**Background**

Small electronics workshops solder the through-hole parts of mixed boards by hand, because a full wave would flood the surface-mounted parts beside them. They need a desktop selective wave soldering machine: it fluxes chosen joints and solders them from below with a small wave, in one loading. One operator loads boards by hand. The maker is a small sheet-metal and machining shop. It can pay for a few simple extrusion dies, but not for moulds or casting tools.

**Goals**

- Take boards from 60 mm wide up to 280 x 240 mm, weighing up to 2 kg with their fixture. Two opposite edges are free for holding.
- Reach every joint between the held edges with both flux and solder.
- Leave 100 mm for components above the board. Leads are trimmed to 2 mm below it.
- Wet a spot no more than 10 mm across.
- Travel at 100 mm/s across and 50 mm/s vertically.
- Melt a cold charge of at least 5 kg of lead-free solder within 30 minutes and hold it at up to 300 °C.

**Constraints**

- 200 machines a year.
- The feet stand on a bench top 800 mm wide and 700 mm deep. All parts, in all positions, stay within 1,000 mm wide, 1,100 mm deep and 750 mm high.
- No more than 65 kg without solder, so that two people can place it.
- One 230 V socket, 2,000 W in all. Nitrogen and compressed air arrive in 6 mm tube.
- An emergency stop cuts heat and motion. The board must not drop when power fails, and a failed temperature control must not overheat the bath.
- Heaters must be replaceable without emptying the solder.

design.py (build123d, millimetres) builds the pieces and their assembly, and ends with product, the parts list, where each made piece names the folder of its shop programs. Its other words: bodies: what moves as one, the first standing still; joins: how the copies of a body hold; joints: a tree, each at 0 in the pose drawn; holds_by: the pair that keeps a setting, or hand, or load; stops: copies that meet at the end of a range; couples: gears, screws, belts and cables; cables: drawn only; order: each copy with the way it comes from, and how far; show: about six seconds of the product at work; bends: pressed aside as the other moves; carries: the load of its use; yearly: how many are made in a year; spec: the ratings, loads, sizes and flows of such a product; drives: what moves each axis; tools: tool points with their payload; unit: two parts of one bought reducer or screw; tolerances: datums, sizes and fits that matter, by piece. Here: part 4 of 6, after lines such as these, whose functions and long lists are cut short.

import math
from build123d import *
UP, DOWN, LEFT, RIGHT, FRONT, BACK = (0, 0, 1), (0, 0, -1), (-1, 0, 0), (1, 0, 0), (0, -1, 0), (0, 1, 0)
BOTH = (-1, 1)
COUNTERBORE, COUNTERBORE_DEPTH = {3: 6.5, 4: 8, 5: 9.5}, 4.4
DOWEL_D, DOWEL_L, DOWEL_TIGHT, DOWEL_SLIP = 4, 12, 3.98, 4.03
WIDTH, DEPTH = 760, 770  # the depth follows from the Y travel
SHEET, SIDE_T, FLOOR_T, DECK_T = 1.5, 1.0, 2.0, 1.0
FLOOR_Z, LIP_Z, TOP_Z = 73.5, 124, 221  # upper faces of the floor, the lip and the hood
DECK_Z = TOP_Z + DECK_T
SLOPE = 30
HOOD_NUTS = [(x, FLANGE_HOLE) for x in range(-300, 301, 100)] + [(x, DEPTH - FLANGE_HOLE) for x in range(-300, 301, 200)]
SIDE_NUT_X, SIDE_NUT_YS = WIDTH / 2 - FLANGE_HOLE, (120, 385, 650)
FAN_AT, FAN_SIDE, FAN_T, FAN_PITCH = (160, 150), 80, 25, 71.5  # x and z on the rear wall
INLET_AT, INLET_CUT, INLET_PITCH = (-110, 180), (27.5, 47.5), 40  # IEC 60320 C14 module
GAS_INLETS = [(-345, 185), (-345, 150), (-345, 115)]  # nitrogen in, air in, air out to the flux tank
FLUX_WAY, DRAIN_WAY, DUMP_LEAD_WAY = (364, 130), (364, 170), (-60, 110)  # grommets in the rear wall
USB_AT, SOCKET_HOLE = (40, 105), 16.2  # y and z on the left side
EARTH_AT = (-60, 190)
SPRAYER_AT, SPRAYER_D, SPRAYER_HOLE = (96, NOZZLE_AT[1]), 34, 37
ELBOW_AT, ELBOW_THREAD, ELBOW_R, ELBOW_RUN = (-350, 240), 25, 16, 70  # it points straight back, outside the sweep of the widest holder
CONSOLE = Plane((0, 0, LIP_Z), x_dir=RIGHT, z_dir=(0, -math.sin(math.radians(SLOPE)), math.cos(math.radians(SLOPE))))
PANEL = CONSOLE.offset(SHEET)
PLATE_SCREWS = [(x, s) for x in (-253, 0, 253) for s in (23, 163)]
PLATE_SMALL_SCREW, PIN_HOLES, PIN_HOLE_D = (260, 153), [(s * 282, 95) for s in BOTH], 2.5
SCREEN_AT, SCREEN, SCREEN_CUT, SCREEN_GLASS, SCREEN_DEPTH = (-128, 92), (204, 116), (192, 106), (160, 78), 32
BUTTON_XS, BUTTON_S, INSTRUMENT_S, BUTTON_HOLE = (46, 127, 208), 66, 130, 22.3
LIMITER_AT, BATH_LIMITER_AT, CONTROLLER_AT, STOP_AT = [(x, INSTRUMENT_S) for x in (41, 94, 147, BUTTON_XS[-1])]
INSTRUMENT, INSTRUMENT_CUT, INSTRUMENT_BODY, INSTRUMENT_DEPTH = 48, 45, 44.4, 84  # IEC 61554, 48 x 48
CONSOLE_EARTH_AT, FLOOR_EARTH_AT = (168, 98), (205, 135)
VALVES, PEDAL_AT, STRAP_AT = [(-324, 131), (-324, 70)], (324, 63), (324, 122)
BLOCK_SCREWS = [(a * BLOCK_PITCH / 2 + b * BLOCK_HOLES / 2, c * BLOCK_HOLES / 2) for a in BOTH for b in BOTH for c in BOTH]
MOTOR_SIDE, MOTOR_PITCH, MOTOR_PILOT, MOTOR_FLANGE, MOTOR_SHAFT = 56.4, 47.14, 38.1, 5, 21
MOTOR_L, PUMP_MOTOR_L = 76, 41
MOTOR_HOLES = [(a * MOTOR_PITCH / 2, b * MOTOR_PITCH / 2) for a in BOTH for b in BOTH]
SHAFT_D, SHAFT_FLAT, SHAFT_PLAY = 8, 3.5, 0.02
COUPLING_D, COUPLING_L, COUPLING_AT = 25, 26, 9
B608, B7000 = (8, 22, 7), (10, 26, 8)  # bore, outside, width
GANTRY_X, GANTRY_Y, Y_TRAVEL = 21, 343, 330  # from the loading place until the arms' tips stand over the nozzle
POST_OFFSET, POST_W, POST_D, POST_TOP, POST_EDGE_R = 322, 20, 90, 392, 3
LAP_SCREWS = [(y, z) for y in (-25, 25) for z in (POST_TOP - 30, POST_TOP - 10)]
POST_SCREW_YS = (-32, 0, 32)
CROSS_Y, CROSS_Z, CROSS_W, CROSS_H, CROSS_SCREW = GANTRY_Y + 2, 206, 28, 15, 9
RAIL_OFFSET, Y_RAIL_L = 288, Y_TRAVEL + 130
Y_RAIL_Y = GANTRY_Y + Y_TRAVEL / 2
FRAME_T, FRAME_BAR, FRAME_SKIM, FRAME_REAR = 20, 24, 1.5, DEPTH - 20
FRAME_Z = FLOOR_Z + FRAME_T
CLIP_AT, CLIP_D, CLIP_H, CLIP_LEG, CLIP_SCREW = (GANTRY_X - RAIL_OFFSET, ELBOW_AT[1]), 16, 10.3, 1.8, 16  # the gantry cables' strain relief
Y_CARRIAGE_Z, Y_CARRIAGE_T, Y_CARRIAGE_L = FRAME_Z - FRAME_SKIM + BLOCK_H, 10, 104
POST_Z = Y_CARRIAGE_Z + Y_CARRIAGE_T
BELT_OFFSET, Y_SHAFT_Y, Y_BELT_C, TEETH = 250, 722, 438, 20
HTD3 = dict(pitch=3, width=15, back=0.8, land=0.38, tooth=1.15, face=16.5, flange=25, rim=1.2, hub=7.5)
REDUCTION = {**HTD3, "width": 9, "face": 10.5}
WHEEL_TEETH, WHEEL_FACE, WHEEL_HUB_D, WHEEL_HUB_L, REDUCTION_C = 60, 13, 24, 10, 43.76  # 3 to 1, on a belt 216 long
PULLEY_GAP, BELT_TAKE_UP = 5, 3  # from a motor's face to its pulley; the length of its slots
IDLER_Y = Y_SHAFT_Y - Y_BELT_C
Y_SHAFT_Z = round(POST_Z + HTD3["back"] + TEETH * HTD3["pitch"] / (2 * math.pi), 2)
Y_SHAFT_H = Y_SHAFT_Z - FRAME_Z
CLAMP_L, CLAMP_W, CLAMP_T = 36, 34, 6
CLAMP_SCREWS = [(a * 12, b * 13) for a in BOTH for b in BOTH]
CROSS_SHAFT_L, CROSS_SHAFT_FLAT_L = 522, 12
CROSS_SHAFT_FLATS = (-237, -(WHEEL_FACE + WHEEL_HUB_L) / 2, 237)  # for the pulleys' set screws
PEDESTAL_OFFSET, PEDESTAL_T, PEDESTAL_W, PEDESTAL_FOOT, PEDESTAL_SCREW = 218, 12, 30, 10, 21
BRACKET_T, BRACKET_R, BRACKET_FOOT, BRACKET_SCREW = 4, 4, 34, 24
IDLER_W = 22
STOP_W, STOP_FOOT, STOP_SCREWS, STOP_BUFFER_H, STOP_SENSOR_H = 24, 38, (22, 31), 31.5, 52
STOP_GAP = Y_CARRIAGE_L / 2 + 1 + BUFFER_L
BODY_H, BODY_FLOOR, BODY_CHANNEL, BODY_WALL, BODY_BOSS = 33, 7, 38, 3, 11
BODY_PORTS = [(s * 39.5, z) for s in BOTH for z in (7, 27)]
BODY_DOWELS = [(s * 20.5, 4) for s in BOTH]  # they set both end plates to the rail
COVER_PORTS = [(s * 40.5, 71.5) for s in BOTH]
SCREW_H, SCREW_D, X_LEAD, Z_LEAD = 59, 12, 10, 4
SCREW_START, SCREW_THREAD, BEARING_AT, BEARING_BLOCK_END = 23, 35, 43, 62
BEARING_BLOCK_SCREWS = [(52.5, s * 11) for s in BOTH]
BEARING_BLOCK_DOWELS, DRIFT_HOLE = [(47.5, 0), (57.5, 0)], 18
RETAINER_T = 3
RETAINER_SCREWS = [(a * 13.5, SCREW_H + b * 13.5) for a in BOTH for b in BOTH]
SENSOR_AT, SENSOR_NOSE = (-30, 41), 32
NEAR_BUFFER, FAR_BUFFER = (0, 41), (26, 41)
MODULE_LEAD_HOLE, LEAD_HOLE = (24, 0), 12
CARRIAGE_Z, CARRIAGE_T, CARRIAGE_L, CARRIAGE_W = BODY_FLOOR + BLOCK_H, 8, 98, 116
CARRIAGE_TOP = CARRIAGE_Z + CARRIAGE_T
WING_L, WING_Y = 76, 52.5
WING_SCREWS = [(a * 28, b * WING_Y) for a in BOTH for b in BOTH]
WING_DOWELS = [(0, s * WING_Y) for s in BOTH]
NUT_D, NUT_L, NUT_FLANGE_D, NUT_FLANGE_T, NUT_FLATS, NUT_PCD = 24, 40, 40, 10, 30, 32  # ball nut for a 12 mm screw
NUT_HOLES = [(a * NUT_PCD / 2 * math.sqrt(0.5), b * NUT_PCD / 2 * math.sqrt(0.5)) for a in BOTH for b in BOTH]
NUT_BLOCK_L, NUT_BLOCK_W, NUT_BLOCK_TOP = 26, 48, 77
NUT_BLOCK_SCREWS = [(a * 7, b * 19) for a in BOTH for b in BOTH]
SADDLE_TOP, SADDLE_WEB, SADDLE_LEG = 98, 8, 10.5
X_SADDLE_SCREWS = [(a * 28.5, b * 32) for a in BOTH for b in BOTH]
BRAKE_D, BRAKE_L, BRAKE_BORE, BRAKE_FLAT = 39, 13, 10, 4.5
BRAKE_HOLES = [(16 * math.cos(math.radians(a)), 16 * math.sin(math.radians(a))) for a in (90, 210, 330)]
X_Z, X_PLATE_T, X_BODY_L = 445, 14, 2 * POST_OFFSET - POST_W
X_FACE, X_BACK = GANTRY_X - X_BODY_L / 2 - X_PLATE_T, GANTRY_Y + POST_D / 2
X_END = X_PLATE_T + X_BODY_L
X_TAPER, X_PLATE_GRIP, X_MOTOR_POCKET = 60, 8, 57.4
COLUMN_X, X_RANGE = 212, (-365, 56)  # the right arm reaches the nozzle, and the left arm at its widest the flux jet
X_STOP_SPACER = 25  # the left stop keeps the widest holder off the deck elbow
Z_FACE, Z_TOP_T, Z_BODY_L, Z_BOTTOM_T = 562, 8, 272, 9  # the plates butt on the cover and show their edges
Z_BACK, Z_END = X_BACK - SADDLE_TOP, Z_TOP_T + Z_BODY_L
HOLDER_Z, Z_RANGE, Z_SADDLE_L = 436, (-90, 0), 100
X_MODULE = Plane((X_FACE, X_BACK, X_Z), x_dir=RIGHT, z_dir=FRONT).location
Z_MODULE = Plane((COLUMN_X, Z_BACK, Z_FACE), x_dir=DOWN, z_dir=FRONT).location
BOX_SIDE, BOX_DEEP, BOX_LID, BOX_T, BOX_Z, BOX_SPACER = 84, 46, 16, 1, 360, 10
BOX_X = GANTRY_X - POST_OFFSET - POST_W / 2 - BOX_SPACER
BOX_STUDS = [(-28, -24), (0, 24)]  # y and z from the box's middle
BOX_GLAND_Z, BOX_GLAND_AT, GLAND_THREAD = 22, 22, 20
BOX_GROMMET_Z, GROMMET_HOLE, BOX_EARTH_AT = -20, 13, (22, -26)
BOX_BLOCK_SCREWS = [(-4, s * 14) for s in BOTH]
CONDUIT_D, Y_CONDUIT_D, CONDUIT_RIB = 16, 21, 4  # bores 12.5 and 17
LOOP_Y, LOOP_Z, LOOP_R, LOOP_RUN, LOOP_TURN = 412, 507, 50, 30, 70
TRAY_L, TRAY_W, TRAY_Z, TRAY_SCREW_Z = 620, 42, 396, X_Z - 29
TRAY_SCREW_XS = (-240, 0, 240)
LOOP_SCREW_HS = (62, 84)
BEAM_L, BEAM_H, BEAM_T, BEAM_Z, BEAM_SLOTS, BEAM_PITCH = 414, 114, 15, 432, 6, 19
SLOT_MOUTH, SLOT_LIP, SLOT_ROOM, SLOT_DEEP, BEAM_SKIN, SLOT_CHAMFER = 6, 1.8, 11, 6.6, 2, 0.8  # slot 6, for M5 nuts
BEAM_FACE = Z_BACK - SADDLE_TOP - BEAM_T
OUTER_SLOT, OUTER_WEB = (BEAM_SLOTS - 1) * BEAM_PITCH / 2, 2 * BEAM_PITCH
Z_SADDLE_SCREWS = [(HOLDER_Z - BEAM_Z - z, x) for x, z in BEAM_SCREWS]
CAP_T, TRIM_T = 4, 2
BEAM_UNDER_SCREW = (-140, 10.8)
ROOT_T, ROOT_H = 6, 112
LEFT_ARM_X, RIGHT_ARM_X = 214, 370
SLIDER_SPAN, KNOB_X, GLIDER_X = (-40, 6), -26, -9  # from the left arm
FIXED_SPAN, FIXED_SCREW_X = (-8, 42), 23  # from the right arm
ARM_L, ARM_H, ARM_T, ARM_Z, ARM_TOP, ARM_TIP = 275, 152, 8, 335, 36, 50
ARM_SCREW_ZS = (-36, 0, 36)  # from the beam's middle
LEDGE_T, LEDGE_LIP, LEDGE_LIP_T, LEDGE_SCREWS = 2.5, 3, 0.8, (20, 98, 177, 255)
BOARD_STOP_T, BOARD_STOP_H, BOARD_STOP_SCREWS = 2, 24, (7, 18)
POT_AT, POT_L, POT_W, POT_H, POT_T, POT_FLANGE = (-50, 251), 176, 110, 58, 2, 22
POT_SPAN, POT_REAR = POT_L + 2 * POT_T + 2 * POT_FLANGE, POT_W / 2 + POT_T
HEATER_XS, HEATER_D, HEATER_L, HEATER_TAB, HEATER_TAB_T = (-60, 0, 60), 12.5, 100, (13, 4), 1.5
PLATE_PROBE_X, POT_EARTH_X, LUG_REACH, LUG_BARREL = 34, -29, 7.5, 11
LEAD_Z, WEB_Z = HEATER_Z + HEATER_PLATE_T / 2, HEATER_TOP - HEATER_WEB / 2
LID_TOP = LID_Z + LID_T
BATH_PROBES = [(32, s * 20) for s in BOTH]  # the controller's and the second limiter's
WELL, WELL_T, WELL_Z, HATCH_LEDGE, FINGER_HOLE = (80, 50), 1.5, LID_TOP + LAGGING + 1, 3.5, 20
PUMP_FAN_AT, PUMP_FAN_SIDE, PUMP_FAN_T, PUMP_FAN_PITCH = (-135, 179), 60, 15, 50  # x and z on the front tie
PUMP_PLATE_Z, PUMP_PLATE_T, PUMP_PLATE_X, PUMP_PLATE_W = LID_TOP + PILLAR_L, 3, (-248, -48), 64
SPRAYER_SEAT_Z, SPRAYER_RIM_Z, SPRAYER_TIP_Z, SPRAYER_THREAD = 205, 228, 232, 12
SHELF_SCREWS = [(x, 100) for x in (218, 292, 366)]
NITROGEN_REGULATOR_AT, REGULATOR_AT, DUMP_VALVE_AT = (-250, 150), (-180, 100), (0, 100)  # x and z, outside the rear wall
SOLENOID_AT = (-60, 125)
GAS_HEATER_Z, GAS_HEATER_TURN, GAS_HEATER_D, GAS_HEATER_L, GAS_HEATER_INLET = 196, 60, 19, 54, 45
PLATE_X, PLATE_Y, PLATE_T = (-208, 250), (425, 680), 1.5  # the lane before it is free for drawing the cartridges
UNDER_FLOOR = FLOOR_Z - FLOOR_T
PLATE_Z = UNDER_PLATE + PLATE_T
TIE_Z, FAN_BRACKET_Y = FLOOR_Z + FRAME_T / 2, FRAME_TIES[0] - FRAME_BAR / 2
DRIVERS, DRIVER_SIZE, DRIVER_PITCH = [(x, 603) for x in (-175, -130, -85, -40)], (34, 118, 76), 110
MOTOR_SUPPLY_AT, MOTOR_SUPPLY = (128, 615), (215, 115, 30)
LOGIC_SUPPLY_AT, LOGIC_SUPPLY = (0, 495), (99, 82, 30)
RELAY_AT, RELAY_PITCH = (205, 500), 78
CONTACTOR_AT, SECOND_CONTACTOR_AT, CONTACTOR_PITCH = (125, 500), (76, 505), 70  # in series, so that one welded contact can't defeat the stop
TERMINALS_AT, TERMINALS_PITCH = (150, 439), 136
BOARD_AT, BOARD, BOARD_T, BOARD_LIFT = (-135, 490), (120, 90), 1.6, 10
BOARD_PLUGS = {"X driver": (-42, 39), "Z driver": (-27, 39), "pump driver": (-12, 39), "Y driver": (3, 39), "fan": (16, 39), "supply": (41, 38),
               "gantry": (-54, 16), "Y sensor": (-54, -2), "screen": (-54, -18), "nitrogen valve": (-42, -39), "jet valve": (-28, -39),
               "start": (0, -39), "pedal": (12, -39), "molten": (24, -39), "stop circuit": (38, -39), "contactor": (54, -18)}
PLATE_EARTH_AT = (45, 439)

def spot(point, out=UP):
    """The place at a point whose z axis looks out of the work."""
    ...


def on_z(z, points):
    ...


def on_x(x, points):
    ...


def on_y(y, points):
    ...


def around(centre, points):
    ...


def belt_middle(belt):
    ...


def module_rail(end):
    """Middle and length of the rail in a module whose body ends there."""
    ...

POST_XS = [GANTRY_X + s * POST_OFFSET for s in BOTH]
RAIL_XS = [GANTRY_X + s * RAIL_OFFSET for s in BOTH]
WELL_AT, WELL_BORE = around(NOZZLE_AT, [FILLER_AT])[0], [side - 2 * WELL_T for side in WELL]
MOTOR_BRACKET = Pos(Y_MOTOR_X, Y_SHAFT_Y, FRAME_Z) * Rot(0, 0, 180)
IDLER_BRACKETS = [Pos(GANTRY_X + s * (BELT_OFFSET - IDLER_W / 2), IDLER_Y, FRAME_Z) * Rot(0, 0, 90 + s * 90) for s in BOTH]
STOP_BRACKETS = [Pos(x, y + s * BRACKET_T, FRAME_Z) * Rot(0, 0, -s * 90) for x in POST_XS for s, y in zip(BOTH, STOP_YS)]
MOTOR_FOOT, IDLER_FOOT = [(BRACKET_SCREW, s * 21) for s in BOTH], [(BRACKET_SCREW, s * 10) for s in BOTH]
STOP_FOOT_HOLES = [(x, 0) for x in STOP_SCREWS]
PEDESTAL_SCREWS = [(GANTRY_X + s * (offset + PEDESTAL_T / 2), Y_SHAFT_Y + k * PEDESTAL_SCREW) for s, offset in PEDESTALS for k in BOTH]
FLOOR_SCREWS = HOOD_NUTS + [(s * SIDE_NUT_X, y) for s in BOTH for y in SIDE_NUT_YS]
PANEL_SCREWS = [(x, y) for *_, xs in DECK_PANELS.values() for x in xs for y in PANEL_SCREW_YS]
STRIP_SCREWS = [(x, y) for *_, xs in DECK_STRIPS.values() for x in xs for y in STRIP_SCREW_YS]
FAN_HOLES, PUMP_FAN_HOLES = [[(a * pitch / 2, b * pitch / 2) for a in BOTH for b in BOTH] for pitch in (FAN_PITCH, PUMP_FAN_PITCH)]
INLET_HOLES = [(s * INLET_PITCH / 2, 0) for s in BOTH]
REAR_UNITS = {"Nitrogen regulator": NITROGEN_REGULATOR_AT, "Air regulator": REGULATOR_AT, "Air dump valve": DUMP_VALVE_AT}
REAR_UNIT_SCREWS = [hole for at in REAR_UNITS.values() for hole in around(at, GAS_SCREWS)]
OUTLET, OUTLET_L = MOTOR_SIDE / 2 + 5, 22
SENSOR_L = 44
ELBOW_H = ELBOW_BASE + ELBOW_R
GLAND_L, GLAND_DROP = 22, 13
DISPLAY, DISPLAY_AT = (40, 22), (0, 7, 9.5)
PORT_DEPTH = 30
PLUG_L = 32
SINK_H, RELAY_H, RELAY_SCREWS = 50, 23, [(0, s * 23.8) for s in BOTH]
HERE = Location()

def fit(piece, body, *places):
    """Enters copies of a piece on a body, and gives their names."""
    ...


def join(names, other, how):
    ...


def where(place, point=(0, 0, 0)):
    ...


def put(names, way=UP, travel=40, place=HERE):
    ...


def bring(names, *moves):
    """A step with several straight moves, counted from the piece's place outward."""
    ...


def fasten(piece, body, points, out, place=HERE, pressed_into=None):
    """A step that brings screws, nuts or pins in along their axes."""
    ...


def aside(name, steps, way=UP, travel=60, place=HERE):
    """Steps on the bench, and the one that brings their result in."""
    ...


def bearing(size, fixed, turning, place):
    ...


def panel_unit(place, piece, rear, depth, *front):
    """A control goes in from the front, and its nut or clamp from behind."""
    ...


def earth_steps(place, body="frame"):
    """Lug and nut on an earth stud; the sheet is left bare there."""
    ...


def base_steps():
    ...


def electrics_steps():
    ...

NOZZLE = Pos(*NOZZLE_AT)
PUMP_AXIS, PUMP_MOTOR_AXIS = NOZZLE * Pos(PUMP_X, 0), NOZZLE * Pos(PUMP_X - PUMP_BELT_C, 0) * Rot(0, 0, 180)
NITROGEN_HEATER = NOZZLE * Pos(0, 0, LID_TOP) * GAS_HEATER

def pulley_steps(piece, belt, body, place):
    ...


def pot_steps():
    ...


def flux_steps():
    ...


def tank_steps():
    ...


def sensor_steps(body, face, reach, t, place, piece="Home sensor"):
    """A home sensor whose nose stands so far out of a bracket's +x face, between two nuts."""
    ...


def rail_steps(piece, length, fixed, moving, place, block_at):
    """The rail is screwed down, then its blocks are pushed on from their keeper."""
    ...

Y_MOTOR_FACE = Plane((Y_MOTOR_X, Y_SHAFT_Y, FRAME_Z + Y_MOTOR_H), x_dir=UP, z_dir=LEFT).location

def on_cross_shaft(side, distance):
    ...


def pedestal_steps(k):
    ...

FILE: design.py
def y_drive_steps():
    shaft = [put(fit("Cross shaft", "cross shaft", on_cross_shaft(1, 0))),
             put(fit("Reduction pulley", "cross shaft", on_cross_shaft(1, -WHEEL_FACE / 2 - WHEEL_HUB_L)), LEFT, CROSS_SHAFT_L / 2 + WHEEL_FACE),
             fasten("Set screw M5x8", "cross shaft", [(SHAFT_FLAT + 8, 0, 0)], RIGHT, on_cross_shaft(1, CROSS_SHAFT_FLATS[1])),
             *pedestal_steps(1), *pedestal_steps(2)]
    return [put(fit("Y motor bracket", "frame", MOTOR_BRACKET)),
            fasten("Cap screw M4x10", "frame", on_z(BRACKET_T, MOTOR_FOOT), UP, MOTOR_BRACKET),
            put(fit("Y motor", "frame", Y_MOTOR_FACE) + fit("Y motor shaft", "Y rotor", Y_MOTOR_FACE), RIGHT),
            fasten("Cap screw M4x16", "frame", on_z(-MOTOR_FLANGE, MOTOR_HOLES), DOWN, Y_MOTOR_FACE),
            fasten("Nut M4", "frame", on_z(BRACKET_T, MOTOR_HOLES), UP, Y_MOTOR_FACE),
            *pulley_steps("Y motor pulley", REDUCTION, "Y rotor", Y_MOTOR_FACE * Pos(0, 0, PULLEY_GAP)),
            {"put": fit("Reduction belt", "frame", on_cross_shaft(1, 0)), "in_place": "wound"},  # it is endless, so the shaft is threaded through it
            *aside("cross shaft", shaft, LEFT, CROSS_SHAFT_L / 2),
            *pedestal_steps(3),
            fasten("Cap screw M4x16", "frame", on_z(FRAME_Z + PEDESTAL_FOOT, PEDESTAL_SCREWS), UP)]  # the shaft lines its pedestals up before they are tightened


def y_steps():
    steps, gantry = y_drive_steps(), [put(fit("Cross member", "gantry", Pos(GANTRY_X, CROSS_Y, CROSS_Z)))]
    for s, side, rail_x, post_x in zip(BOTH, ("Left", "Right"), RAIL_XS, POST_XS):
        out = (s, 0, 0)
        steps += rail_steps("Y rail", Y_RAIL_L, "frame", "gantry", Pos(rail_x, Y_RAIL_Y, FRAME_Z - FRAME_SKIM) * Rot(0, 0, 90), GANTRY_Y - Y_RAIL_Y)
        gantry += [fasten("Dowel pin", "gantry", [(GANTRY_X + s * (X_BODY_L - DOWEL_L) / 2, CROSS_Y, CROSS_Z)], out, pressed_into="Cross member-1"),
                   put(fit(f"{side} post", "gantry", Pos(post_x, GANTRY_Y, POST_Z)), out),
                   fasten("Countersunk screw M5x30", "gantry", [(post_x + s * POST_W / 2, CROSS_Y + k * CROSS_SCREW, CROSS_Z) for k in BOTH], out),
                   put(fit("Y carriage", "gantry", Pos(rail_x, GANTRY_Y, Y_CARRIAGE_Z) * Rot(0, 0, 90 - s * 90)), DOWN),
                   fasten("Countersunk screw M6x20", "gantry", [(post_x, GANTRY_Y + y, Y_CARRIAGE_Z) for y in POST_SCREW_YS], DOWN)]
    for k, place in enumerate(STOP_BRACKETS, 1):
        stop = [put(fit("Stop bracket", "frame", place)), fasten("Buffer", "frame", [(BRACKET_T, 0, STOP_BUFFER_H)], RIGHT, place)]
        if k == 1:
            stop += sensor_steps("frame", (BRACKET_T, 0, STOP_SENSOR_H), STOP_GAP - POST_D / 2 - 3, BRACKET_T, place)
        steps += aside(f"Y stop {k}", stop, LEFT, 40, place) + [fasten("Cap screw M4x10", "frame", on_z(BRACKET_T, STOP_FOOT_HOLES), UP, place)]
    steps += [{"group": "gantry foot", "steps": gantry}, bring(["@gantry foot"], (0, 0, 2), (0, 20, 0), (0, 0, 100)),
              fasten("Cap screw M4x10", "gantry", [(rail_x + x, GANTRY_Y + y, POST_Z - COUNTERBORE_DEPTH) for rail_x in RAIL_XS for y, x in BLOCK_SCREWS], UP)]
    for k, (s, bracket) in enumerate(zip(BOTH, IDLER_BRACKETS), 1):
        out, belt_x = (s, 0, 0), GANTRY_X + s * BELT_OFFSET
        idler = bracket * Plane((0, 0, Y_SHAFT_H), x_dir=UP, z_dir=LEFT).location
        steps += [*pulley_steps("Y pulley", HTD3, "cross shaft", on_cross_shaft(s, BELT_OFFSET - belt_middle(HTD3))),
                  *aside(f"idler {k}", [put(fit("Idler bracket", "frame", bracket)), put(fit("Idler axle", "frame", idler) + fit("Idler pulley", f"idler {k}", idler), out),
                                        fasten("Cap screw M5x35", "frame", [(0, 0, IDLER_W)], UP, idler), fasten("Nut M5", "frame", [(0, 0, -BRACKET_T)], DOWN, idler)]),
                  fasten("Cap screw M4x10", "frame", on_z(BRACKET_T, IDLER_FOOT), UP, bracket),
                  {"put": fit("Y belt", "frame", Plane((belt_x, IDLER_Y, Y_SHAFT_Z), x_dir=BACK, z_dir=RIGHT).location), "in_place": "wound"},
                  bring(fit("Belt clamp", "gantry", Pos(belt_x, GANTRY_Y, POST_Z)), (0, 0, 4), (s * 30, 0, 0), (0, 40, 0), (0, 0, 300)),
                  bring(fasten("Cap screw M4x16", "gantry", on_z(POST_Z + CLAMP_T, around((belt_x, GANTRY_Y), CLAMP_SCREWS)), UP)["put"], (0, 0, 22), (0, 45, 0), (0, 0, 300))]
    return steps


ELBOW = Pos(*ELBOW_AT, DECK_Z)
USB_SOCKET = Plane((-WIDTH / 2, *USB_AT), x_dir=BACK, z_dir=LEFT).location


def on_slope(at):
    return CONSOLE.location * Pos(*at)


def on_panel(at):
    return PANEL.location * Pos(*at)


def on_rear(at):
    return Plane((at[0], DEPTH, at[1]), x_dir=LEFT, z_dir=BACK).location


def hood_steps():
    hood, behind, deck = "Hood-1", spot((0, 0, -SHEET), DOWN), Pos(0, 0, TOP_Z)
    clinched = lambda points, out: bring(fasten("Clinch nut M4", "frame", points, out, HERE, hood)["put"], (0, 0, 10 * out[2]), (WIDTH, 0, 0))
    steps = [put(fit("Hood", "frame", HERE)),
             clinched(on_z(FLOOR_Z + SHEET, HOOD_NUTS), UP),
             clinched(on_z(TOP_Z - SHEET, PANEL_SCREWS + STRIP_SCREWS), DOWN),
             fasten("Clinch nut M4", "frame", on_z(-SHEET, PLATE_SCREWS), DOWN, CONSOLE.location, hood),
             fasten("Clinch nut M3", "frame", on_z(-SHEET, [PLATE_SMALL_SCREW]), DOWN, CONSOLE.location, hood),
             fasten("Clinch nut M4", "frame", on_y(DEPTH - SHEET, SHELF_SCREWS), FRONT, HERE, hood),
             fasten("Clinch nut M3", "frame", on_z(-SHEET, INLET_HOLES), DOWN, on_rear(INLET_AT), hood),
             fasten("Earth stud", "frame", [(0, 0, 0)], DOWN, on_rear(EARTH_AT), hood)]
    for s, panel in zip(BOTH, ("Left side panel", "Right side panel")):
        nuts = [(s * SIDE_NUT_X, y, FLOOR_Z + SIDE_T) for y in SIDE_NUT_YS]
        steps += aside(panel.lower(), [put(join(fit(panel, "frame", HERE), hood, "weld")),  # TIG, ground flush
                                       fasten("Clinch nut M4", "frame", nuts, UP, pressed_into=f"{panel}-1")], (s, 0, 0))
    steps += [*earth_steps(on_rear(EARTH_AT) * behind),
              put(join(fit("Slot seal", "frame", *[Pos(x, 0, TOP_Z - SHEET) for x in POST_XS]), hood, "glue"), DOWN),
              put(fit("Mains inlet", "frame", on_rear(INLET_AT)), BACK),
              fasten("Button screw M3x6", "frame", on_z(3, INLET_HOLES), UP, on_rear(INLET_AT)),
              put(fit("Fan", "frame", on_rear(FAN_AT) * behind), FRONT),
              fasten("Button screw M4x12", "frame", on_z(0, FAN_HOLES), UP, on_rear(FAN_AT)),  # thread-forming fan screws
              fasten("Hose grommet", "frame", on_y(DEPTH, [FLUX_WAY, DRAIN_WAY, DUMP_LEAD_WAY]), BACK),
              put([name for piece, at in REAR_UNITS.items() for name in fit(piece, "frame", on_rear(at))], BACK),
              bring(fasten("Button screw M4x8", "frame", on_y(DEPTH - SHEET, REAR_UNIT_SCREWS), FRONT)["put"], (0, -50, 0), (0, 0, -100)),
              *panel_unit(USB_SOCKET, "USB socket", ("Panel nut M16", spot((0, 0, -SIDE_T), DOWN)), 18)]
    for at in GAS_INLETS:
        steps += panel_unit(on_rear(at), "Gas inlet", ("Panel nut M16", behind), 20)
    for at in VALVES:
        steps += panel_unit(on_slope(at), "Gas valve", ("Panel nut M16", behind), PORT_DEPTH, ("Valve lever", Rot(0, 0, 15), "press"))
    steps += panel_unit(on_slope(PEDAL_AT), "Pedal socket", ("Panel nut M16", behind), 15)
    steps += panel_unit(on_slope(STRAP_AT), "Wrist strap socket", ("Thin nut M8x1", behind), 16)
    steps += [put(fit("Left deck strip", "frame", deck) + fit("Right deck strip", "frame", deck)),
              fasten("Button screw M4x6", "frame", on_z(DECK_Z, STRIP_SCREWS), UP),
              put(fit("Conduit elbow", "frame", ELBOW)),
              bring(fit("Lock nut M25", "frame", ELBOW * spot((0, 0, -DECK_T - SHEET), DOWN)), (0, 0, -20), (50, 0, 0), (0, 0, -160))]
    return aside("hood", steps, UP, 330) + [fasten("Button screw M4x8", "frame", on_z(UNDER_FLOOR, FLOOR_SCREWS), DOWN)]


def console_steps():
    stud, deck = on_slope(CONSOLE_EARTH_AT) * spot((0, 0, 0), DOWN), Pos(0, 0, TOP_Z)
    steps = [put(fit("Console plate", "frame", CONSOLE.location)),
             put(join(fit("Earth weld stud", "frame", stud), "Console plate-1", "weld"), UP, 20, stud),
             *earth_steps(stud * Pos(0, 0, 1))]
    steps += panel_unit(on_panel(SCREEN_AT), "Touch screen", ("Screen clamp", HERE), SCREEN_DEPTH, ("Screen glass", Pos(0, 0, 2), "glue"))
    for name, at in (("Temperature limiter", LIMITER_AT), ("Temperature limiter", BATH_LIMITER_AT), ("Temperature controller", CONTROLLER_AT)):
        steps += panel_unit(on_panel(at), name, ("Instrument clamp", HERE), INSTRUMENT_DEPTH, ("Instrument display", Pos(*DISPLAY_AT), "glue"))
    for x, cap in zip(BUTTON_XS, ("Red button cap", "Green button cap", "Green button cap")):
        steps += panel_unit(on_panel((x, BUTTON_S)), "Push button", ("Button contact block", HERE), 20, ("Button bezel", HERE, "press"), (cap, HERE, "press"))
    steps += panel_unit(on_panel(STOP_AT), "Emergency stop collar", ("Emergency stop contacts", HERE), 20, ("Emergency stop button", HERE, "press"))
    return aside("console", steps, UP, 100, CONSOLE.location) + [
        fasten("Button screw M4x8", "frame", on_z(0, PLATE_SCREWS), UP, PANEL.location),
        fasten("Button screw M3x6", "frame", on_z(0, [PLATE_SMALL_SCREW]), UP, PANEL.location),
        put(fit("Pedal plug", "frame", on_slope(PEDAL_AT)), UP, 15, CONSOLE.location),
        *aside("centre deck", [put(fit("Deck doubler", "frame", deck)),
                               put(join(fit("Filler well", "frame", Pos(*WELL_AT, WELL_Z)), "Deck doubler-1", "weld"), DOWN),  # TIG tacks
                               put(join(fit("Centre deck panel", "frame", deck), "Deck doubler-1", "weld")),  # spot welds
                               fasten("Sprayer grommet", "frame", on_z(DECK_Z, [SPRAYER_AT]), UP)], UP, 80),
        put(fit("Left deck panel", "frame", deck) + fit("Right deck panel", "frame", deck)),
        fasten("Button screw M4x6", "frame", on_z(DECK_Z, PANEL_SCREWS), UP),
        put(join(fit("Deck hatch", "frame", Pos(*WELL_AT, TOP_Z)), "Deck doubler-1", "rests"))]


def on_screw(module, along=0):
    return module * Plane((along, 0, SCREW_H), x_dir=BACK, z_dir=RIGHT).location


def module_steps(axis, module, fixed, moving, start, end, head, grips, carriage_at, motor_turn, stop_spacer=0, far_buffer="Buffer"):
    """One screw module on the bench, from its body to its cover. The screws of its two plates have that head and those grips."""
    turning, screw = f"{axis} screw", f"{axis} ball screw-1"
    middle, length = module_rail(end)
    carriage, near, far = module * Pos(carriage_at, 0), module * Pos(start, 0), module * Pos(end, 0)
    nut = on_screw(module, carriage_at + NUT_BLOCK_L / 2)
    motor = on_screw(module) * Rot(0, 0, motor_turn)
    floating = bearing("608", fixed, turning, on_screw(module, end))
    join(floating[1:], screw, "press")  # the journal is ordered k5
    far_end = [put(fit(f"{axis} end plate", fixed, far)), put(floating, LEFT, 15, module), fasten(far_buffer, fixed, on_x(0, [FAR_BUFFER]), LEFT, far)]
    if axis == "Z":
        far_end += [put(fit("Z brake", fixed, on_screw(module, end)) + fit("Z brake disc", turning, on_screw(module, end)), LEFT, 20, module),
                    fasten("Cap screw M3x16", fixed, on_z(4 - BRAKE_L, BRAKE_HOLES), DOWN, on_screw(module, end))]
    housing = fit("Bearing block", fixed, module)
    spacer = [fasten("Stop spacer", fixed, on_x(BEARING_BLOCK_END, [NEAR_BUFFER]), RIGHT, module)] if stop_spacer else []
    return [
        put(fit(f"{axis} body", fixed, module)),
        fasten("Dowel pin", fixed, on_x(start + DOWEL_L / 2, BODY_DOWELS), LEFT, module, f"{axis} body-1"),
        fasten("Dowel pin", fixed, on_x(end - DOWEL_L / 2, BODY_DOWELS), RIGHT, module, f"{axis} body-1"),
        put(join(fit("Cable bush", fixed, module * spot((*MODULE_LEAD_HOLE, 0), DOWN)), f"{axis} body-1", "snap"), DOWN, 20, module),
        *rail_steps(f"{axis} rail", length, fixed, moving, module * Pos(middle, 0, BODY_FLOOR), carriage_at - middle),
        *aside(f"{axis} carriage", [put(fit("Module carriage", moving, carriage * Pos(0, 0, CARRIAGE_Z))),
                                    put(fit("Nut block", moving, carriage * Pos(0, 0, CARRIAGE_TOP)), UP, 20, module),
                                    fasten("Countersunk screw M4x16", moving, on_z(CARRIAGE_Z, NUT_BLOCK_SCREWS), DOWN, carriage)], UP, 30, module),
        fasten("Cap screw M4x8", moving, on_z(CARRIAGE_TOP - COUNTERBORE_DEPTH, BLOCK_SCREWS), UP, carriage),
        *aside(f"{axis} fixed bearing", [put(housing),
                                         fasten("Dowel pin", fixed, on_z(BODY_FLOOR + DOWEL_L / 2, BEARING_BLOCK_DOWELS), DOWN, module, *housing),
                                         *[put(bearing("7000", fixed, turning, on_screw(module, BEARING_AT + k * B7000[2])), LEFT, 20, module) for k in (1, 0)],
                                         put(fit("Bearing retainer", fixed, module * Pos(BEARING_AT, 0)), LEFT, 20, module),
                                         fasten("Cap screw M3x10", fixed, on_x(BEARING_AT - RETAINER_T, RETAINER_SCREWS), LEFT, module),
                                         *spacer,
                                         fasten("Buffer", fixed, on_x(BEARING_BLOCK_END + stop_spacer, [NEAR_BUFFER]), RIGHT, module),
                                         *sensor_steps(fixed, (BEARING_AT, *SENSOR_AT), SENSOR_NOSE + stop_spacer, RETAINER_T, module,
                                                       "Long home sensor" if stop_spacer else "Home sensor")], UP, 40, module),
        fasten("Countersunk screw M5x16", fixed, on_z(0, BEARING_BLOCK_SCREWS), DOWN, module),
        put(fit(f"{axis} ball screw", turning, on_screw(module)) + fit(f"{axis} ball nut", moving, nut), RIGHT, end, module),
        fasten("Cap screw M4x16", moving, on_z(NUT_FLANGE_T, NUT_HOLES), UP, nut),
        fasten("Thin nut M10x1", turning, [(0, 0, BEARING_AT)], DOWN, on_screw(module)),
        *aside(f"{axis} far end", far_end, RIGHT, 30, module),
        fasten(f"{head} screw M5x20", fixed, on_x(grips[1], BODY_PORTS), RIGHT, far),
        put(fit(f"{axis} motor plate", fixed, near), LEFT, 20, module),
        fasten(f"{head} screw M5x20", fixed, on_x(-grips[0], BODY_PORTS), LEFT, near),
        # The coupling is clamped to the motor on the bench and passes through the plate's bore; its other hub is clamped in the open, before the cover goes on
        *aside(f"{axis} drive", [put(fit(f"{axis} motor", fixed, motor) + fit(f"{axis} motor shaft", turning, motor)),
                                 put(join(join(fit("Jaw coupling", turning, on_screw(module, COUPLING_AT)), f"{axis} motor shaft-1", "clamp"), screw, "clamp"), RIGHT, 20, module)],
               LEFT, 45, module),
        fasten("Cap screw M4x12", fixed, on_z(-MOTOR_FLANGE, MOTOR_HOLES), DOWN, motor),
        put(fit(f"{axis} cover", fixed, module), UP, 50, module),
        fasten(f"{head} screw M3x16", fixed, on_x(-grips[0], COVER_PORTS), LEFT, near),
        fasten(f"{head} screw M3x16", fixed, on_x(grips[1], COVER_PORTS), RIGHT, far)]

X_CARRIAGE, Z_CARRIAGE = X_MODULE * Pos(COLUMN_X - X_FACE, 0), Z_MODULE * Pos(Z_FACE - HOLDER_Z, 0)
BOX = Plane((BOX_X, GANTRY_Y, BOX_Z), x_dir=UP, z_dir=LEFT).location
LOWER_GLAND = BOX * Plane((-BOX_SIDE / 2, 0, BOX_GLAND_AT), x_dir=UP, z_dir=LEFT).location
REAR_GLAND = BOX * Plane((BOX_GLAND_Z, BOX_SIDE / 2, BOX_GLAND_AT), x_dir=RIGHT, z_dir=BACK).location * Rot(0, 0, -30)
SLEEVE = Plane((COLUMN_X + WING_L / 2 + BRACKET_T, LOOP_Y, LOOP_Z), x_dir=DOWN, z_dir=RIGHT).location


def gland_steps(piece, body, place, t):
    return [put(fit(piece, body, place), UP, 15, place), put(fit("Lock nut M20", body, place * spot((0, 0, -t), DOWN)), DOWN, 10, place)]


def x_steps():
    box = aside("junction box", [
        put(fit("Junction box", "gantry", BOX)),
        put(join(fit("Earth stud", "gantry", BOX * Pos(*BOX_EARTH_AT)), "Junction box-1", "press"), DOWN, 15, BOX),
        *earth_steps(BOX * Pos(*BOX_EARTH_AT, BOX_T), "gantry"),
        *gland_steps("Wide elbow gland", "gantry", LOWER_GLAND, BOX_T),
        *gland_steps("Elbow gland", "gantry", REAR_GLAND, BOX_T),
        fasten("Grommet", "gantry", [(BOX_GROMMET_Z, BOX_SIDE / 2, BOX_GLAND_AT)], BACK, BOX),
        put(fit("Box terminal block", "gantry", BOX * Pos(BOX_BLOCK_SCREWS[0][0], 0, BOX_T)), LEFT, 50),
        fasten("Button screw M3x6", "gantry", on_z(0, BOX_BLOCK_SCREWS), DOWN, BOX),
    ], LEFT, 20)
    return [
        *aside("X module", module_steps("X", X_MODULE, "gantry", "column", X_PLATE_T, X_END, "Cap", (X_PLATE_GRIP, X_PLATE_GRIP), COLUMN_X - X_FACE, 0, X_STOP_SPACER)),
        *[fasten("Countersunk screw M5x20", "gantry", [(x + s * POST_W / 2, GANTRY_Y + y, z) for y, z in LAP_SCREWS], (s, 0, 0)) for s, x in zip(BOTH, POST_XS)],
        put(fit("Box spacer", "gantry", BOX), LEFT),
        *box,
        put(fit("Box pillar", "gantry", *[BOX * Pos(z, y, BOX_T) for y, z in BOX_STUDS]), LEFT, 70),
        put(fit("Junction box lid", "gantry", BOX * Pos(0, 0, BOX_DEEP + BOX_LID) * Rot(180, 0, 0)), LEFT),
        fasten("Countersunk screw M5x12", "gantry", [(z, y, BOX_DEEP + BOX_LID) for y, z in BOX_STUDS], UP, BOX)]


def arm_steps(plate, body, x, turn):
    root, stop = Pos(x, BEAM_FACE, BEAM_Z), Pos(x, BEAM_FACE - ROOT_T + BOARD_STOP_T / 2, ARM_Z)
    return [put(fit(plate, body, root)),
            put(fit("Board arm", body, Plane((x, BEAM_FACE - ROOT_T, ARM_Z), x_dir=FRONT, z_dir=LEFT).location), FRONT),
            fasten("Countersunk screw M4x16", body, [(0, 0, z) for z in ARM_SCREW_ZS], BACK, root),
            put(fit("Board ledge", body, Pos(x, BEAM_FACE - ROOT_T - ARM_L / 2, ARM_Z) * Rot(0, 0, turn)), DOWN),
            fasten("Countersunk screw M3x10", body, [(x, BEAM_FACE - ROOT_T - d, ARM_Z - LEDGE_T) for d in LEDGE_SCREWS], DOWN),
            put(fit("Board stop", body, stop * Rot(0, 0, turn)), BACK),
            fasten("Button screw M3x6", body, [(0, BOARD_STOP_T / 2, z) for z in BOARD_STOP_SCREWS], BACK, stop)]


def in_slots(x, depth):
    """Places in the beam's top and bottom slots, so far behind its face."""
    return [Plane((x, BEAM_FACE + depth, BEAM_Z + s * OUTER_SLOT), x_dir=RIGHT, z_dir=FRONT).location for s in BOTH]


def wing_dowels(body, carriage, saddle_name):
    return fasten("Dowel pin", body, on_z(CARRIAGE_TOP + DOWEL_L / 2, WING_DOWELS), DOWN, carriage, saddle_name)


def z_steps():
    beam = Pos(COLUMN_X, BEAM_FACE, BEAM_Z)
    holder = [
        put(fit("Slotted beam", "holder", beam)),
        fasten("Button screw M3x6", "holder", on_z(-BEAM_H / 2, [BEAM_UNDER_SCREW]), DOWN, beam),
        put(fit("Z saddle", "holder", Z_CARRIAGE), BACK),
        fasten("Countersunk screw M4x16", "holder", on_z(SADDLE_TOP - SADDLE_WEB, Z_SADDLE_SCREWS), DOWN, Z_CARRIAGE),
        wing_dowels("holder", Z_CARRIAGE, "Z saddle-1"),
        put(fit("Slot nut", "holder", *in_slots(RIGHT_ARM_X + FIXED_SCREW_X, SLOT_LIP)), RIGHT),
        *aside("fixed arm", arm_steps("Fixed plate", "holder", RIGHT_ARM_X, 180), FRONT, 20),
        put(fit("Button screw M5x12", "holder", *in_slots(RIGHT_ARM_X + FIXED_SCREW_X, -ROOT_T)), FRONT, 20),
        *aside("sliding arm", [*arm_steps("Slider plate", "left arm", LEFT_ARM_X, 0),
                               put(fit("Slot glider", "left arm", *in_slots(LEFT_ARM_X + GLIDER_X, 0)), BACK),
                               put(fit("Button screw M4x12", "left arm", *in_slots(LEFT_ARM_X + GLIDER_X, -ROOT_T)), FRONT, 20)], LEFT, 300),
        put(fit("Slot nut", "left arm", *in_slots(LEFT_ARM_X + KNOB_X, SLOT_LIP)), LEFT, 200),
        put(fit("Star knob", "left arm", *in_slots(LEFT_ARM_X + KNOB_X, -ROOT_T)), FRONT, 20)]
    for s in BOTH:
        cap = beam * Pos(s * BEAM_L / 2, BEAM_T / 2) * Rot(0, 0, 90 - s * 90)
        holder += [put(fit("Beam cap", "holder", cap), (s, 0, 0)), fasten("Countersunk screw M3x10", "holder", [(CAP_T, 0, k * OUTER_WEB) for k in BOTH], RIGHT, cap)]
    holder += [put(join(fit("Beam trim", "holder", beam * Pos(0, BEAM_T / 2, BEAM_H / 2)), "Slotted beam-1", "glue"))]
    column = [
        *module_steps("Z", Z_MODULE, "column", "holder", Z_TOP_T, Z_END, "Countersunk", (Z_TOP_T, Z_BOTTOM_T), Z_FACE - HOLDER_Z, -90, far_buffer="Long buffer"),
        put(fit("X saddle", "column", X_CARRIAGE), BACK),
        fasten("Countersunk screw M5x16", "column", on_z(SADDLE_TOP - SADDLE_WEB, X_SADDLE_SCREWS), DOWN, X_CARRIAGE),
        wing_dowels("column", X_CARRIAGE, "X saddle-1"),
        *aside("holder", holder, FRONT, 70),
        fasten("Cap screw M5x16", "holder", on_z(CARRIAGE_Z, WING_SCREWS), DOWN, Z_CARRIAGE)]
    return [
        *aside("column", column, FRONT, 70),
        fasten("Cap screw M5x16", "column", on_z(CARRIAGE_Z, WING_SCREWS), DOWN, X_CARRIAGE),
        put(fit("Conduit bracket", "column", Pos(COLUMN_X + WING_L / 2, 0)), RIGHT, 20),
        fasten("Cap screw M4x10", "column", [(WING_L / 2 + BRACKET_T, WING_Y, h) for h in LOOP_SCREW_HS], RIGHT, X_CARRIAGE),
        *gland_steps("Conduit sleeve", "column", SLEEVE, BRACKET_T),
        put(fit("Cable tray", "gantry", Pos(GANTRY_X, X_BACK, TRAY_Z)), BACK),
        fasten("Button screw M4x8", "gantry", [(GANTRY_X + x, X_BACK + SHEET, TRAY_SCREW_Z) for x in TRAY_SCREW_XS], BACK)]


ORDER = base_steps() + pot_steps() + flux_steps() + electrics_steps() + y_steps() + hood_steps() + console_steps() + tank_steps() + x_steps() + z_steps()


# ---------------------------------------------------------------- cables and hoses

BEND = 3.3  # radius over diameter
ENCODER = -0.3
BLACK, GREY, BROWN, SLEEVED, EARTH, HOSE = "black rubber", "grey plastic", "brown plastic", "white glass braid", "#7ab020 plastic", "#3070d0 plastic"
HOT_EARTH = "#7ab020 glass braid"  # nickel, 1.5 mm2, for 450 C


def lead(d, finish, *way):
    """A cable along rounded corners. A body's name stands before the corners that it carries, a conduit's diameter before those that lie in it."""
    body, sheath, corners, radii = "frame", d, [], []
    for item in way:
        if isinstance(item, str):
            body = item
        elif isinstance(item, int):
            sheath = max(item, d)
        else:
            corners.append((body, Vector(*item)))
            radii.append(BEND * sheath)
    runs = [(b - a).normalized() for (_, a), (_, b) in zip(corners, corners[1:])]
    points = [(*corners[0], runs[0])]
    for (body, corner), radius, before, after in zip(corners[1:], radii[1:], runs, runs[1:]):
        tangent = radius * math.tan(math.radians(before.get_angle(after) / 2))
        points += [(body, corner - before * tangent, before), (body, corner + after * tangent, after)]
    points.append((*corners[-1], runs[-1]))
    return {"d": d, "finish": finish, "through": [[body, [round(v, 2) for v in at], [round(v, 4) for v in run]] for body, at, run in points]}


def shifted(way, *by):
    return [item if isinstance(item, (str, int)) else tuple(Vector(*item) + Vector(*by)) for item in way]


def alongside(way, side, lift):
    """The way of one cable in a bundle that bends about x: so far to the right of the middle, and so far over it."""
    corners = [Vector(*item) for item in way if not isinstance(item, (str, int))]
    normals = [Vector(RIGHT).cross(b - a).normalized() for a, b in zip(corners, corners[1:])]
    moved = iter(tuple(p + Vector(side, 0, 0) + (a + b) * (lift / (1 + a.dot(b)))) for p, a, b in zip(corners, normals[:1] + normals, normals + normals[-1:]))
    return [item if isinstance(item, (str, int)) else next(moved) for item in way]


def rise(terminal, level, *corners):
    """Up from a terminal, and on at that level."""
    return [terminal, *on_z(level, [terminal[:2], *corners])]


def bridge(d, finish, start, end, level, *corners):
    return lead(d, finish, *rise(start, level, *corners, end[:2]), end)


def terminal(unit, x, y, height):
    return unit[0] + x, unit[1] + y, PLATE_Z + height


def plug(name):
    return terminal(BOARD_AT, *BOARD_PLUGS[name], BOARD_LIFT + BOARD_T - PLATE_T)


def pole(number, side):
    return terminal(TERMINALS_AT, 10 * number - 65, 5 * side, 15)


def contact(number, side, unit=CONTACTOR_AT):
    return terminal(unit, 8.6 * (number - 3), 21 * side, 42)


def relay(x, y):
    return terminal(RELAY_AT, 12.7 * x, 22 * y, SINK_H + RELAY_H + 2)


def driver(number, row):
    """Row -1 has the signals, ENCODER the encoder, 0 the motor and 1 the supply."""
    return terminal(DRIVERS[number], 5, 30 * row, DRIVER_SIZE[2])


def motor_supply(number):
    return terminal(MOTOR_SUPPLY_AT, 9 - MOTOR_SUPPLY[0] / 2, 9.5 * (number - 4.5), 20)


def logic_supply(number):
    return terminal(LOGIC_SUPPLY_AT, LOGIC_SUPPLY[0] / 2 - 9, 9.5 * (number - 3), 20)


def behind_console(at, x, depth, level):
    """From a terminal on a control's back along its axis, down to a level."""
    end = where(on_panel(at), (x, 0, -depth))
    return [end, where(on_panel(at), (x, 0, -depth - (end[2] - level) / math.cos(math.radians(SLOPE))))]


def to_console(d, finish, lane, start, at, x, depth):
    """A lead of the loom that passes to the right of the flux bay."""
    side, level = 226 + 5 * (lane % 5), FRAME_Z + 3 + 5 * (lane // 5)
    end, turn = behind_console(at, x, depth, level)
    return lead(d, finish, *start, (side, 400, start[-1][2]), (side, 315, level + 14), (side, turn[1], level), turn, end)


def across_console(a, b, level):
    return lead(3, GREY, *behind_console(*a, level), *behind_console(*b, level)[::-1])


def gantry_cables():
    """Four cables and an earth wire climb the Y conduit to the junction box, and fill 35% of it; four go on through the X conduit."""
    gland_x, block_x = BOX_X - BOX_GLAND_AT, BOX_X - BOX_T - 17.5
    loop_x, loop_y, low = -366, 705, DECK_Z + Y_CONDUIT_D / 2 + 1  # the loop rolls back by half the travel
    high = low + 2 * BEND * Y_CONDUIT_D + 8
    y_loop = [where(ELBOW, (0, ELBOW_R + ELBOW_RUN + 20, ELBOW_H)), (ELBOW_AT[0] - 4, 450, low),
              "gantry", (loop_x, loop_y, low), (loop_x, loop_y, high), (loop_x + 8, 590, high), where(LOWER_GLAND, (0, 60, GLAND_DROP))]
    sleeve_corner = where(SLEEVE, (0, 0, LOOP_RUN + LOOP_R * math.tan(math.radians(LOOP_TURN / 2))))
    sleeve_mouth = SLEEVE * Pos(LOOP_R, 0, LOOP_RUN) * Rot(0, LOOP_TURN, 0) * Pos(-LOOP_R, 0)
    x_loop = [where(REAR_GLAND, (0, 52, GLAND_DROP)), (-238, LOOP_Y, 485), (-165, LOOP_Y, 406), "column", where(sleeve_mouth, (0, 0, 72.5))]
    cables = [lead(Y_CONDUIT_D, BLACK, where(ELBOW, (0, ELBOW_R + ELBOW_RUN - 8, ELBOW_H)), *y_loop, where(LOWER_GLAND, (0, GLAND_L - 8, GLAND_DROP))),
              lead(CONDUIT_D, BLACK, "gantry", where(REAR_GLAND, (0, GLAND_L, GLAND_DROP)), *x_loop, where(sleeve_mouth, (0, 0, -4)))]

    def to_box(start, side, lift):
        lane, y, level = -192 + side, CLIP_AT[1] - lift, FRAME_Z + CLIP_H + side
        climb = [(*ELBOW_AT, level), where(ELBOW, (0, 0, ELBOW_H)), Y_CONDUIT_D, *y_loop, 0, where(LOWER_GLAND, (0, 0, GLAND_DROP)), where(LOWER_GLAND, (0, 0, -14))]
        return [*start, (lane, 400, start[-1][2]), (lane, 310, level + 30 + 2 * lift), (lane, y, level), *alongside(climb, side, lift)]

    for d, start, side, lift in ((5, rise(plug("gantry"), 164, (-189, 430)), -5.1, -1), (5, rise(driver(0, 0), 176, (-192, 560)), 0, -1),
                                 (5, rise(driver(1, 0), 176, (-150, 570), (-185, 470)), 5.1, -1), (4, rise(driver(1, ENCODER), 171, (-142, 560), (-184, 440)), -2.6, 2.8)):
        cables.append(lead(d, GREY, *to_box(start, side, lift), (block_x - 0.6, GANTRY_Y + side - 3 * lift, 351)))
    cables.append(lead(3, EARTH, *to_box(rise(terminal(PLATE_EARTH_AT, 0, 0, 8), 170, (20, 403)), 2.6, 2.2), *[where(BOX, (*BOX_EARTH_AT, z)) for z in (24, 8)]))
    onward = ["gantry", (block_x, 354, 360), where(REAR_GLAND, (0, 0, -26)), where(REAR_GLAND, (0, 0, GLAND_DROP)), CONDUIT_D, *x_loop, CONDUIT_D - 3, sleeve_corner, 0]
    in_z = lambda *points: [where(Z_MODULE, p) for p in points]
    in_x = lambda *points: [where(X_MODULE, p) for p in points]
    hole, tail = MODULE_LEAD_HOLE[0], BEARING_AT + SENSOR_NOSE - SENSOR_L
    to_sensor = [(hole, -2, -12), (hole - 1, -2, SENSOR_AT[1]), (tail - 13, *SENSOR_AT), (tail, *SENSOR_AT)]
    to_brake = [(55, -26, -126), (56, -48, -4), (56, -48, 18), (Z_END - 7, -49, 18), (Z_END - 7, -49, 40), (Z_END - 7, -30, 40), (Z_END - 7, -16.5, SCREW_H - 10.4)]
    z_motor = [(55, -30, -122), (55, -50, -4), (55, -50, 40), (24, -50, 55), (2, -57, SCREW_H), (-34, -OUTLET, SCREW_H), (OUTLET_L - MOTOR_L, -OUTLET, SCREW_H)]
    from_box = lambda z: ["gantry", (block_x, 352, 350), (gland_x, 372, BOX_Z + BOX_GROMMET_Z + z), (gland_x, 407, BOX_Z + BOX_GROMMET_Z + z)]
    outlet_y = X_BACK - SCREW_H + OUTLET
    return cables + [
        lead(5, BLACK, *shifted(onward, 0, 0, -1.5), *in_z(*z_motor)),
        lead(4, BLACK, *shifted(onward, 0, 0, 3.2), *shifted(in_z(*z_motor[:2]), 0, 0, 5), *shifted(in_z(z_motor[2]), 0, 4, 5), *shifted(in_z(*z_motor[3:]), 0, 5, 0)),
        lead(3, GREY, *shifted(onward, 0, -4, 0), *in_z((55, -2, -118), (hole, -2, -60), *to_sensor[1:])),
        lead(3, GREY, *shifted(onward, 0, 4, 0), *in_z(*to_brake)),
        lead(4.5, BLACK, *from_box(2), (-310, 398, 360), (-314, 391, 405), (-316, outlet_y, X_Z), (X_FACE + OUTLET_L - MOTOR_L, outlet_y, X_Z)),
        lead(3, GREY, *from_box(-2), *in_x((6, -90, -12), (6, -24, -12), *to_sensor))]


def power_cables():
    inlet = lambda x, z: where(on_rear(INLET_AT), (x, z, -24))
    hood_stud, plate_stud = (EARTH_AT[0], DEPTH - 8, EARTH_AT[1]), terminal(PLATE_EARTH_AT, 0, 0, 8)
    heater_y, lane_y, lug_x = POT_AT[1] + POT_REAR, PLATE_Y[0] - 12, POT_AT[0] + POT_EARTH_X + LUG_REACH
    y_outlet = lambda up, out=0: where(Y_MOTOR_FACE, (up, -OUTLET, OUTLET_L - MOTOR_L + out))
    gas_heater = lambda out: where(NITROGEN_HEATER, (0, 0, GAS_HEATER_L + out))
    pump_outlet = where(PUMP_MOTOR_AXIS, (0, -OUTLET - 5, PUMP_PLATE_Z - PUMP_MOTOR_L + 9))
    cables = [
        lead(6, BLACK, inlet(0, 14), (INLET_AT[0], 730, 194), (-95, 692, 166), (0, 690, 166), *rise(pole(1, 1), 166, (80, 490), (80, 660))[::-1]),
        bridge(5, BLACK, pole(2, 1), logic_supply(1), 126),
        bridge(5, BLACK, pole(3, 1), contact(1, -1, SECOND_CONTACTOR_AT), 150),
        bridge(5, BLACK, contact(1, 1, SECOND_CONTACTOR_AT), contact(1, -1), 147),
        bridge(5, BLACK, contact(1, 1), motor_supply(1), 146),
        bridge(3, BROWN, contact(3, 1), relay(-1, 1), 170),
        bridge(3, BROWN, relay(1, 1), pole(12, 1), 174),
        bridge(3, HOSE, contact(2, 1), pole(9, 1), 152),
        bridge(3, BROWN, contact(3, 1), pole(6, 1), 158),
        lead(4.5, SLEEVED, *rise(pole(6, -1), 150, (60, 385)), (50, 345, 172), (46, 322, 176), gas_heater(12), gas_heater(0)),
        bridge(4, GREY, logic_supply(5), plug("supply"), 124),
        *[bridge(4, BROWN, motor_supply(8 - k), driver(k, 1), 174, (0, 663 - 5 * k), (DRIVERS[k][0] + 25, 663 - 5 * k)) for k in range(3)],
        bridge(4, BROWN, motor_supply(5), driver(3, 1), 174),
        lead(5, GREY, *rise(driver(3, 0), 176, (50, 600), (56, 686)), y_outlet(2, 16), y_outlet(2)),
        lead(4, GREY, *rise(driver(3, ENCODER), 172, (58, 590), (63, 684)), y_outlet(-4, 12), y_outlet(-4)),
        lead(5, GREY, *rise(driver(2, 0), 176, (-110, 550), (-170, 410)), (-205, 375, pump_outlet[2]), (pump_outlet[0], 300, pump_outlet[2]), pump_outlet),
        lead(3, EARTH, inlet(0, -11.5), (INLET_AT[0], 730, 168.5), (EARTH_AT[0], 730, EARTH_AT[1]), hood_stud),
        lead(3, EARTH, *rise(plate_stud, 162, (70, 490), (70, 682), (EARTH_AT[0], 682), hood_stud[:2]), hood_stud),
        lead(3, HOT_EARTH, plate_stud, (lug_x, 385, WEB_Z), (lug_x, heater_y + LUG_BARREL - 6, WEB_Z)),
        to_console(3, EARTH, 4, rise(plate_stud, 165), CONSOLE_EARTH_AT, 0, 9),
        lead(3, EARTH, *rise(plate_stud, 160, (FLOOR_EARTH_AT[0], 400)), (FLOOR_EARTH_AT[0], 315, 112), *rise((*FLOOR_EARTH_AT, FLOOR_Z + 8), 106)[::-1]),
        lead(3, EARTH, *behind_console(CONSOLE_EARTH_AT, 1.5, 9, 108), *behind_console(STRAP_AT, 0, 16, 108)[::-1])]
    for k, x in enumerate(HEATER_XS):
        for s in BOTH:
            at, level = POT_AT[0] + x + 2 * s, 128 - 6 * k + 1.5 * s
            cables.append(lead(2.4, SLEEVED, *rise(pole(9.5 - k + 1 + 1.5 * s, -1), level, (60, lane_y), (at, lane_y)), (at, lane_y, LEAD_Z), (at, heater_y + HEATER_TAB_T, LEAD_Z)))
    return cables


def signal_cables():
    red, reset, start = [(x, BUTTON_S) for x in BUTTON_XS]
    sensor = lambda x: where(STOP_BRACKETS[0], (BRACKET_T + STOP_GAP - POST_D / 2 - 3 - SENSOR_L - x, 0, STOP_SENSOR_H))
    bath, bath_limit = [where(NOZZLE, (*at, LID_TOP + 9)) for at in BATH_PROBES]
    probe = (POT_AT[0] + PLATE_PROBE_X, POT_AT[1] + POT_REAR + 9, WEB_Z)
    loom = lambda name, k: rise(plug(name), 163 + 3 * k, (plug(name)[0], 410))
    jet_z, fan_y = SPRAYER_SEAT_Z - 30, DEPTH - 15
    pump_fan = (PUMP_FAN_AT[0] - PUMP_FAN_SIDE / 2, FAN_BRACKET_Y + PUMP_FAN_T / 2, PUMP_FAN_AT[1] - 20)
    return [
        *[bridge(3, GREY, plug(f"{name} driver"), driver(k, -1), 170) for k, name in enumerate(("X", "Z", "pump", "Y"))],
        lead(3, GREY, *rise(plug("Y sensor"), 140, (-180, 420), (-201, 380), (-201, 250), (-260, 222)), sensor(26), sensor(0)),
        lead(4, GREY, *rise(plug("fan"), 128, (0, 532), (100, 550), (100, fan_y)), (FAN_AT[0] - FAN_SIDE / 2, fan_y, 128)),
        lead(4, GREY, *rise(plug("fan"), 146, (-184, 380), (-184, 190)), (-184, *pump_fan[1:]), pump_fan),
        lead(4, GREY, *rise(contact(5, 1), 140, (110, 560)), (110, 690, 120), (0, 686, 120), (DUMP_LEAD_WAY[0], 700, DUMP_LEAD_WAY[1]),
             *[where(on_rear(at), (x, 0, 42)) for at, x in ((DUMP_LEAD_WAY, 0), (DUMP_VALVE_AT, 30), (DUMP_VALVE_AT, 11))]),
        lead(4, BLACK, where(USB_SOCKET, (0, 0, -18)), where(USB_SOCKET, (0, 0, -110)), *behind_console(SCREEN_AT, -60, SCREEN_DEPTH, 115)[::-1]),
        lead(4, GREY, *rise(plug("screen"), 128, (-184, 360), (-184, 140)), *behind_console(SCREEN_AT, 0, SCREEN_DEPTH, 120)[::-1]),
        bridge(4, GREY, plug("nitrogen valve"), (*SOLENOID_AT, FLOOR_Z + 52), 140, (-184, 345), (-184, 146), (-100, 146)),
        lead(4, GREY, *rise(plug("jet valve"), 158), (-60, 400, 158), (180, 365, 158), (180, SPRAYER_AT[1] + 5, jet_z), (SPRAYER_AT[0] + 12, SPRAYER_AT[1] + 5, jet_z)),
        to_console(4, GREY, 5, loom("start", 0), start, -10, 47),
        to_console(4, GREY, 7, loom("pedal", 1), PEDAL_AT, 0, 15.5),
        to_console(3, GREY, 6, loom("molten", 2), CONTROLLER_AT, 16, INSTRUMENT_DEPTH),
        to_console(3, GREY, 9, loom("stop circuit", 3), STOP_AT, 10, 47),
        across_console((STOP_AT, -10, 47), (red, 10, 47), 96),
        across_console((red, -10, 47), (LIMITER_AT, -8, INSTRUMENT_DEPTH), 96),
        across_console((LIMITER_AT, 8, INSTRUMENT_DEPTH), (BATH_LIMITER_AT, -8, INSTRUMENT_DEPTH), 96),
        across_console((BATH_LIMITER_AT, 8, INSTRUMENT_DEPTH), (reset, -10, 47), 96),
        to_console(3, GREY, 8, rise(contact(5, -1), 175), reset, 10, 47),
        to_console(3, GREY, 3, rise(contact(4, 1), 178), reset, -10, 47),
        bridge(1.2, GREY, contact(4, -1), contact(5, -1), 134),
        bridge(3, GREY, contact(5, -1), contact(5, -1, SECOND_CONTACTOR_AT), 163),
        bridge(3, GREY, contact(5, 1), plug("contactor"), 156),
        to_console(3, GREY, 2, rise(relay(-1, -1), 170), CONTROLLER_AT, 8, INSTRUMENT_DEPTH),
        to_console(4.5, BLACK, 0, rise(pole(4, 1), 163), CONTROLLER_AT, 0, INSTRUMENT_DEPTH),
        to_console(4.5, BLACK, 1, rise(pole(5, 1), 168), LIMITER_AT, 16, INSTRUMENT_DEPTH),
        lead(4.5, BLACK, *behind_console(LIMITER_AT, 16, INSTRUMENT_DEPTH, 101), *behind_console(BATH_LIMITER_AT, 0, INSTRUMENT_DEPTH, 101)[::-1]),
        lead(3, SLEEVED, *rise(bath, 188, (45, 177), (88, 177)), (92, 177, 98), *behind_console(CONTROLLER_AT, -16, INSTRUMENT_DEPTH, 98)[::-1]),
        lead(3, SLEEVED, *rise(bath_limit, 191, (49, 180), (80, 180)), (83, 180, 98), *behind_console(BATH_LIMITER_AT, 16, INSTRUMENT_DEPTH, 98)[::-1]),
        lead(3, SLEEVED, probe, (probe[0], 358, WEB_Z), (-45, 362, 106), (-180, 362, 106), (-180, 170, 104), *behind_console(LIMITER_AT, -16, INSTRUMENT_DEPTH, 100)[::-1]),
        lead(6, BLACK, where(on_slope(PEDAL_AT), (0, 0, PLUG_L)), where(on_slope(PEDAL_AT), (0, 0, PLUG_L + 22)), (PEDAL_AT[0] - 8, -12, 180), (PEDAL_AT[0] - 10, -12, 60),
             (PEDAL_AT[0] - 16, 30, 3), (PEDAL_AT[0] - 14, 70, 3), (PEDAL_AT[0] + 30, 120, 3))]  # on to a pedal under the bench
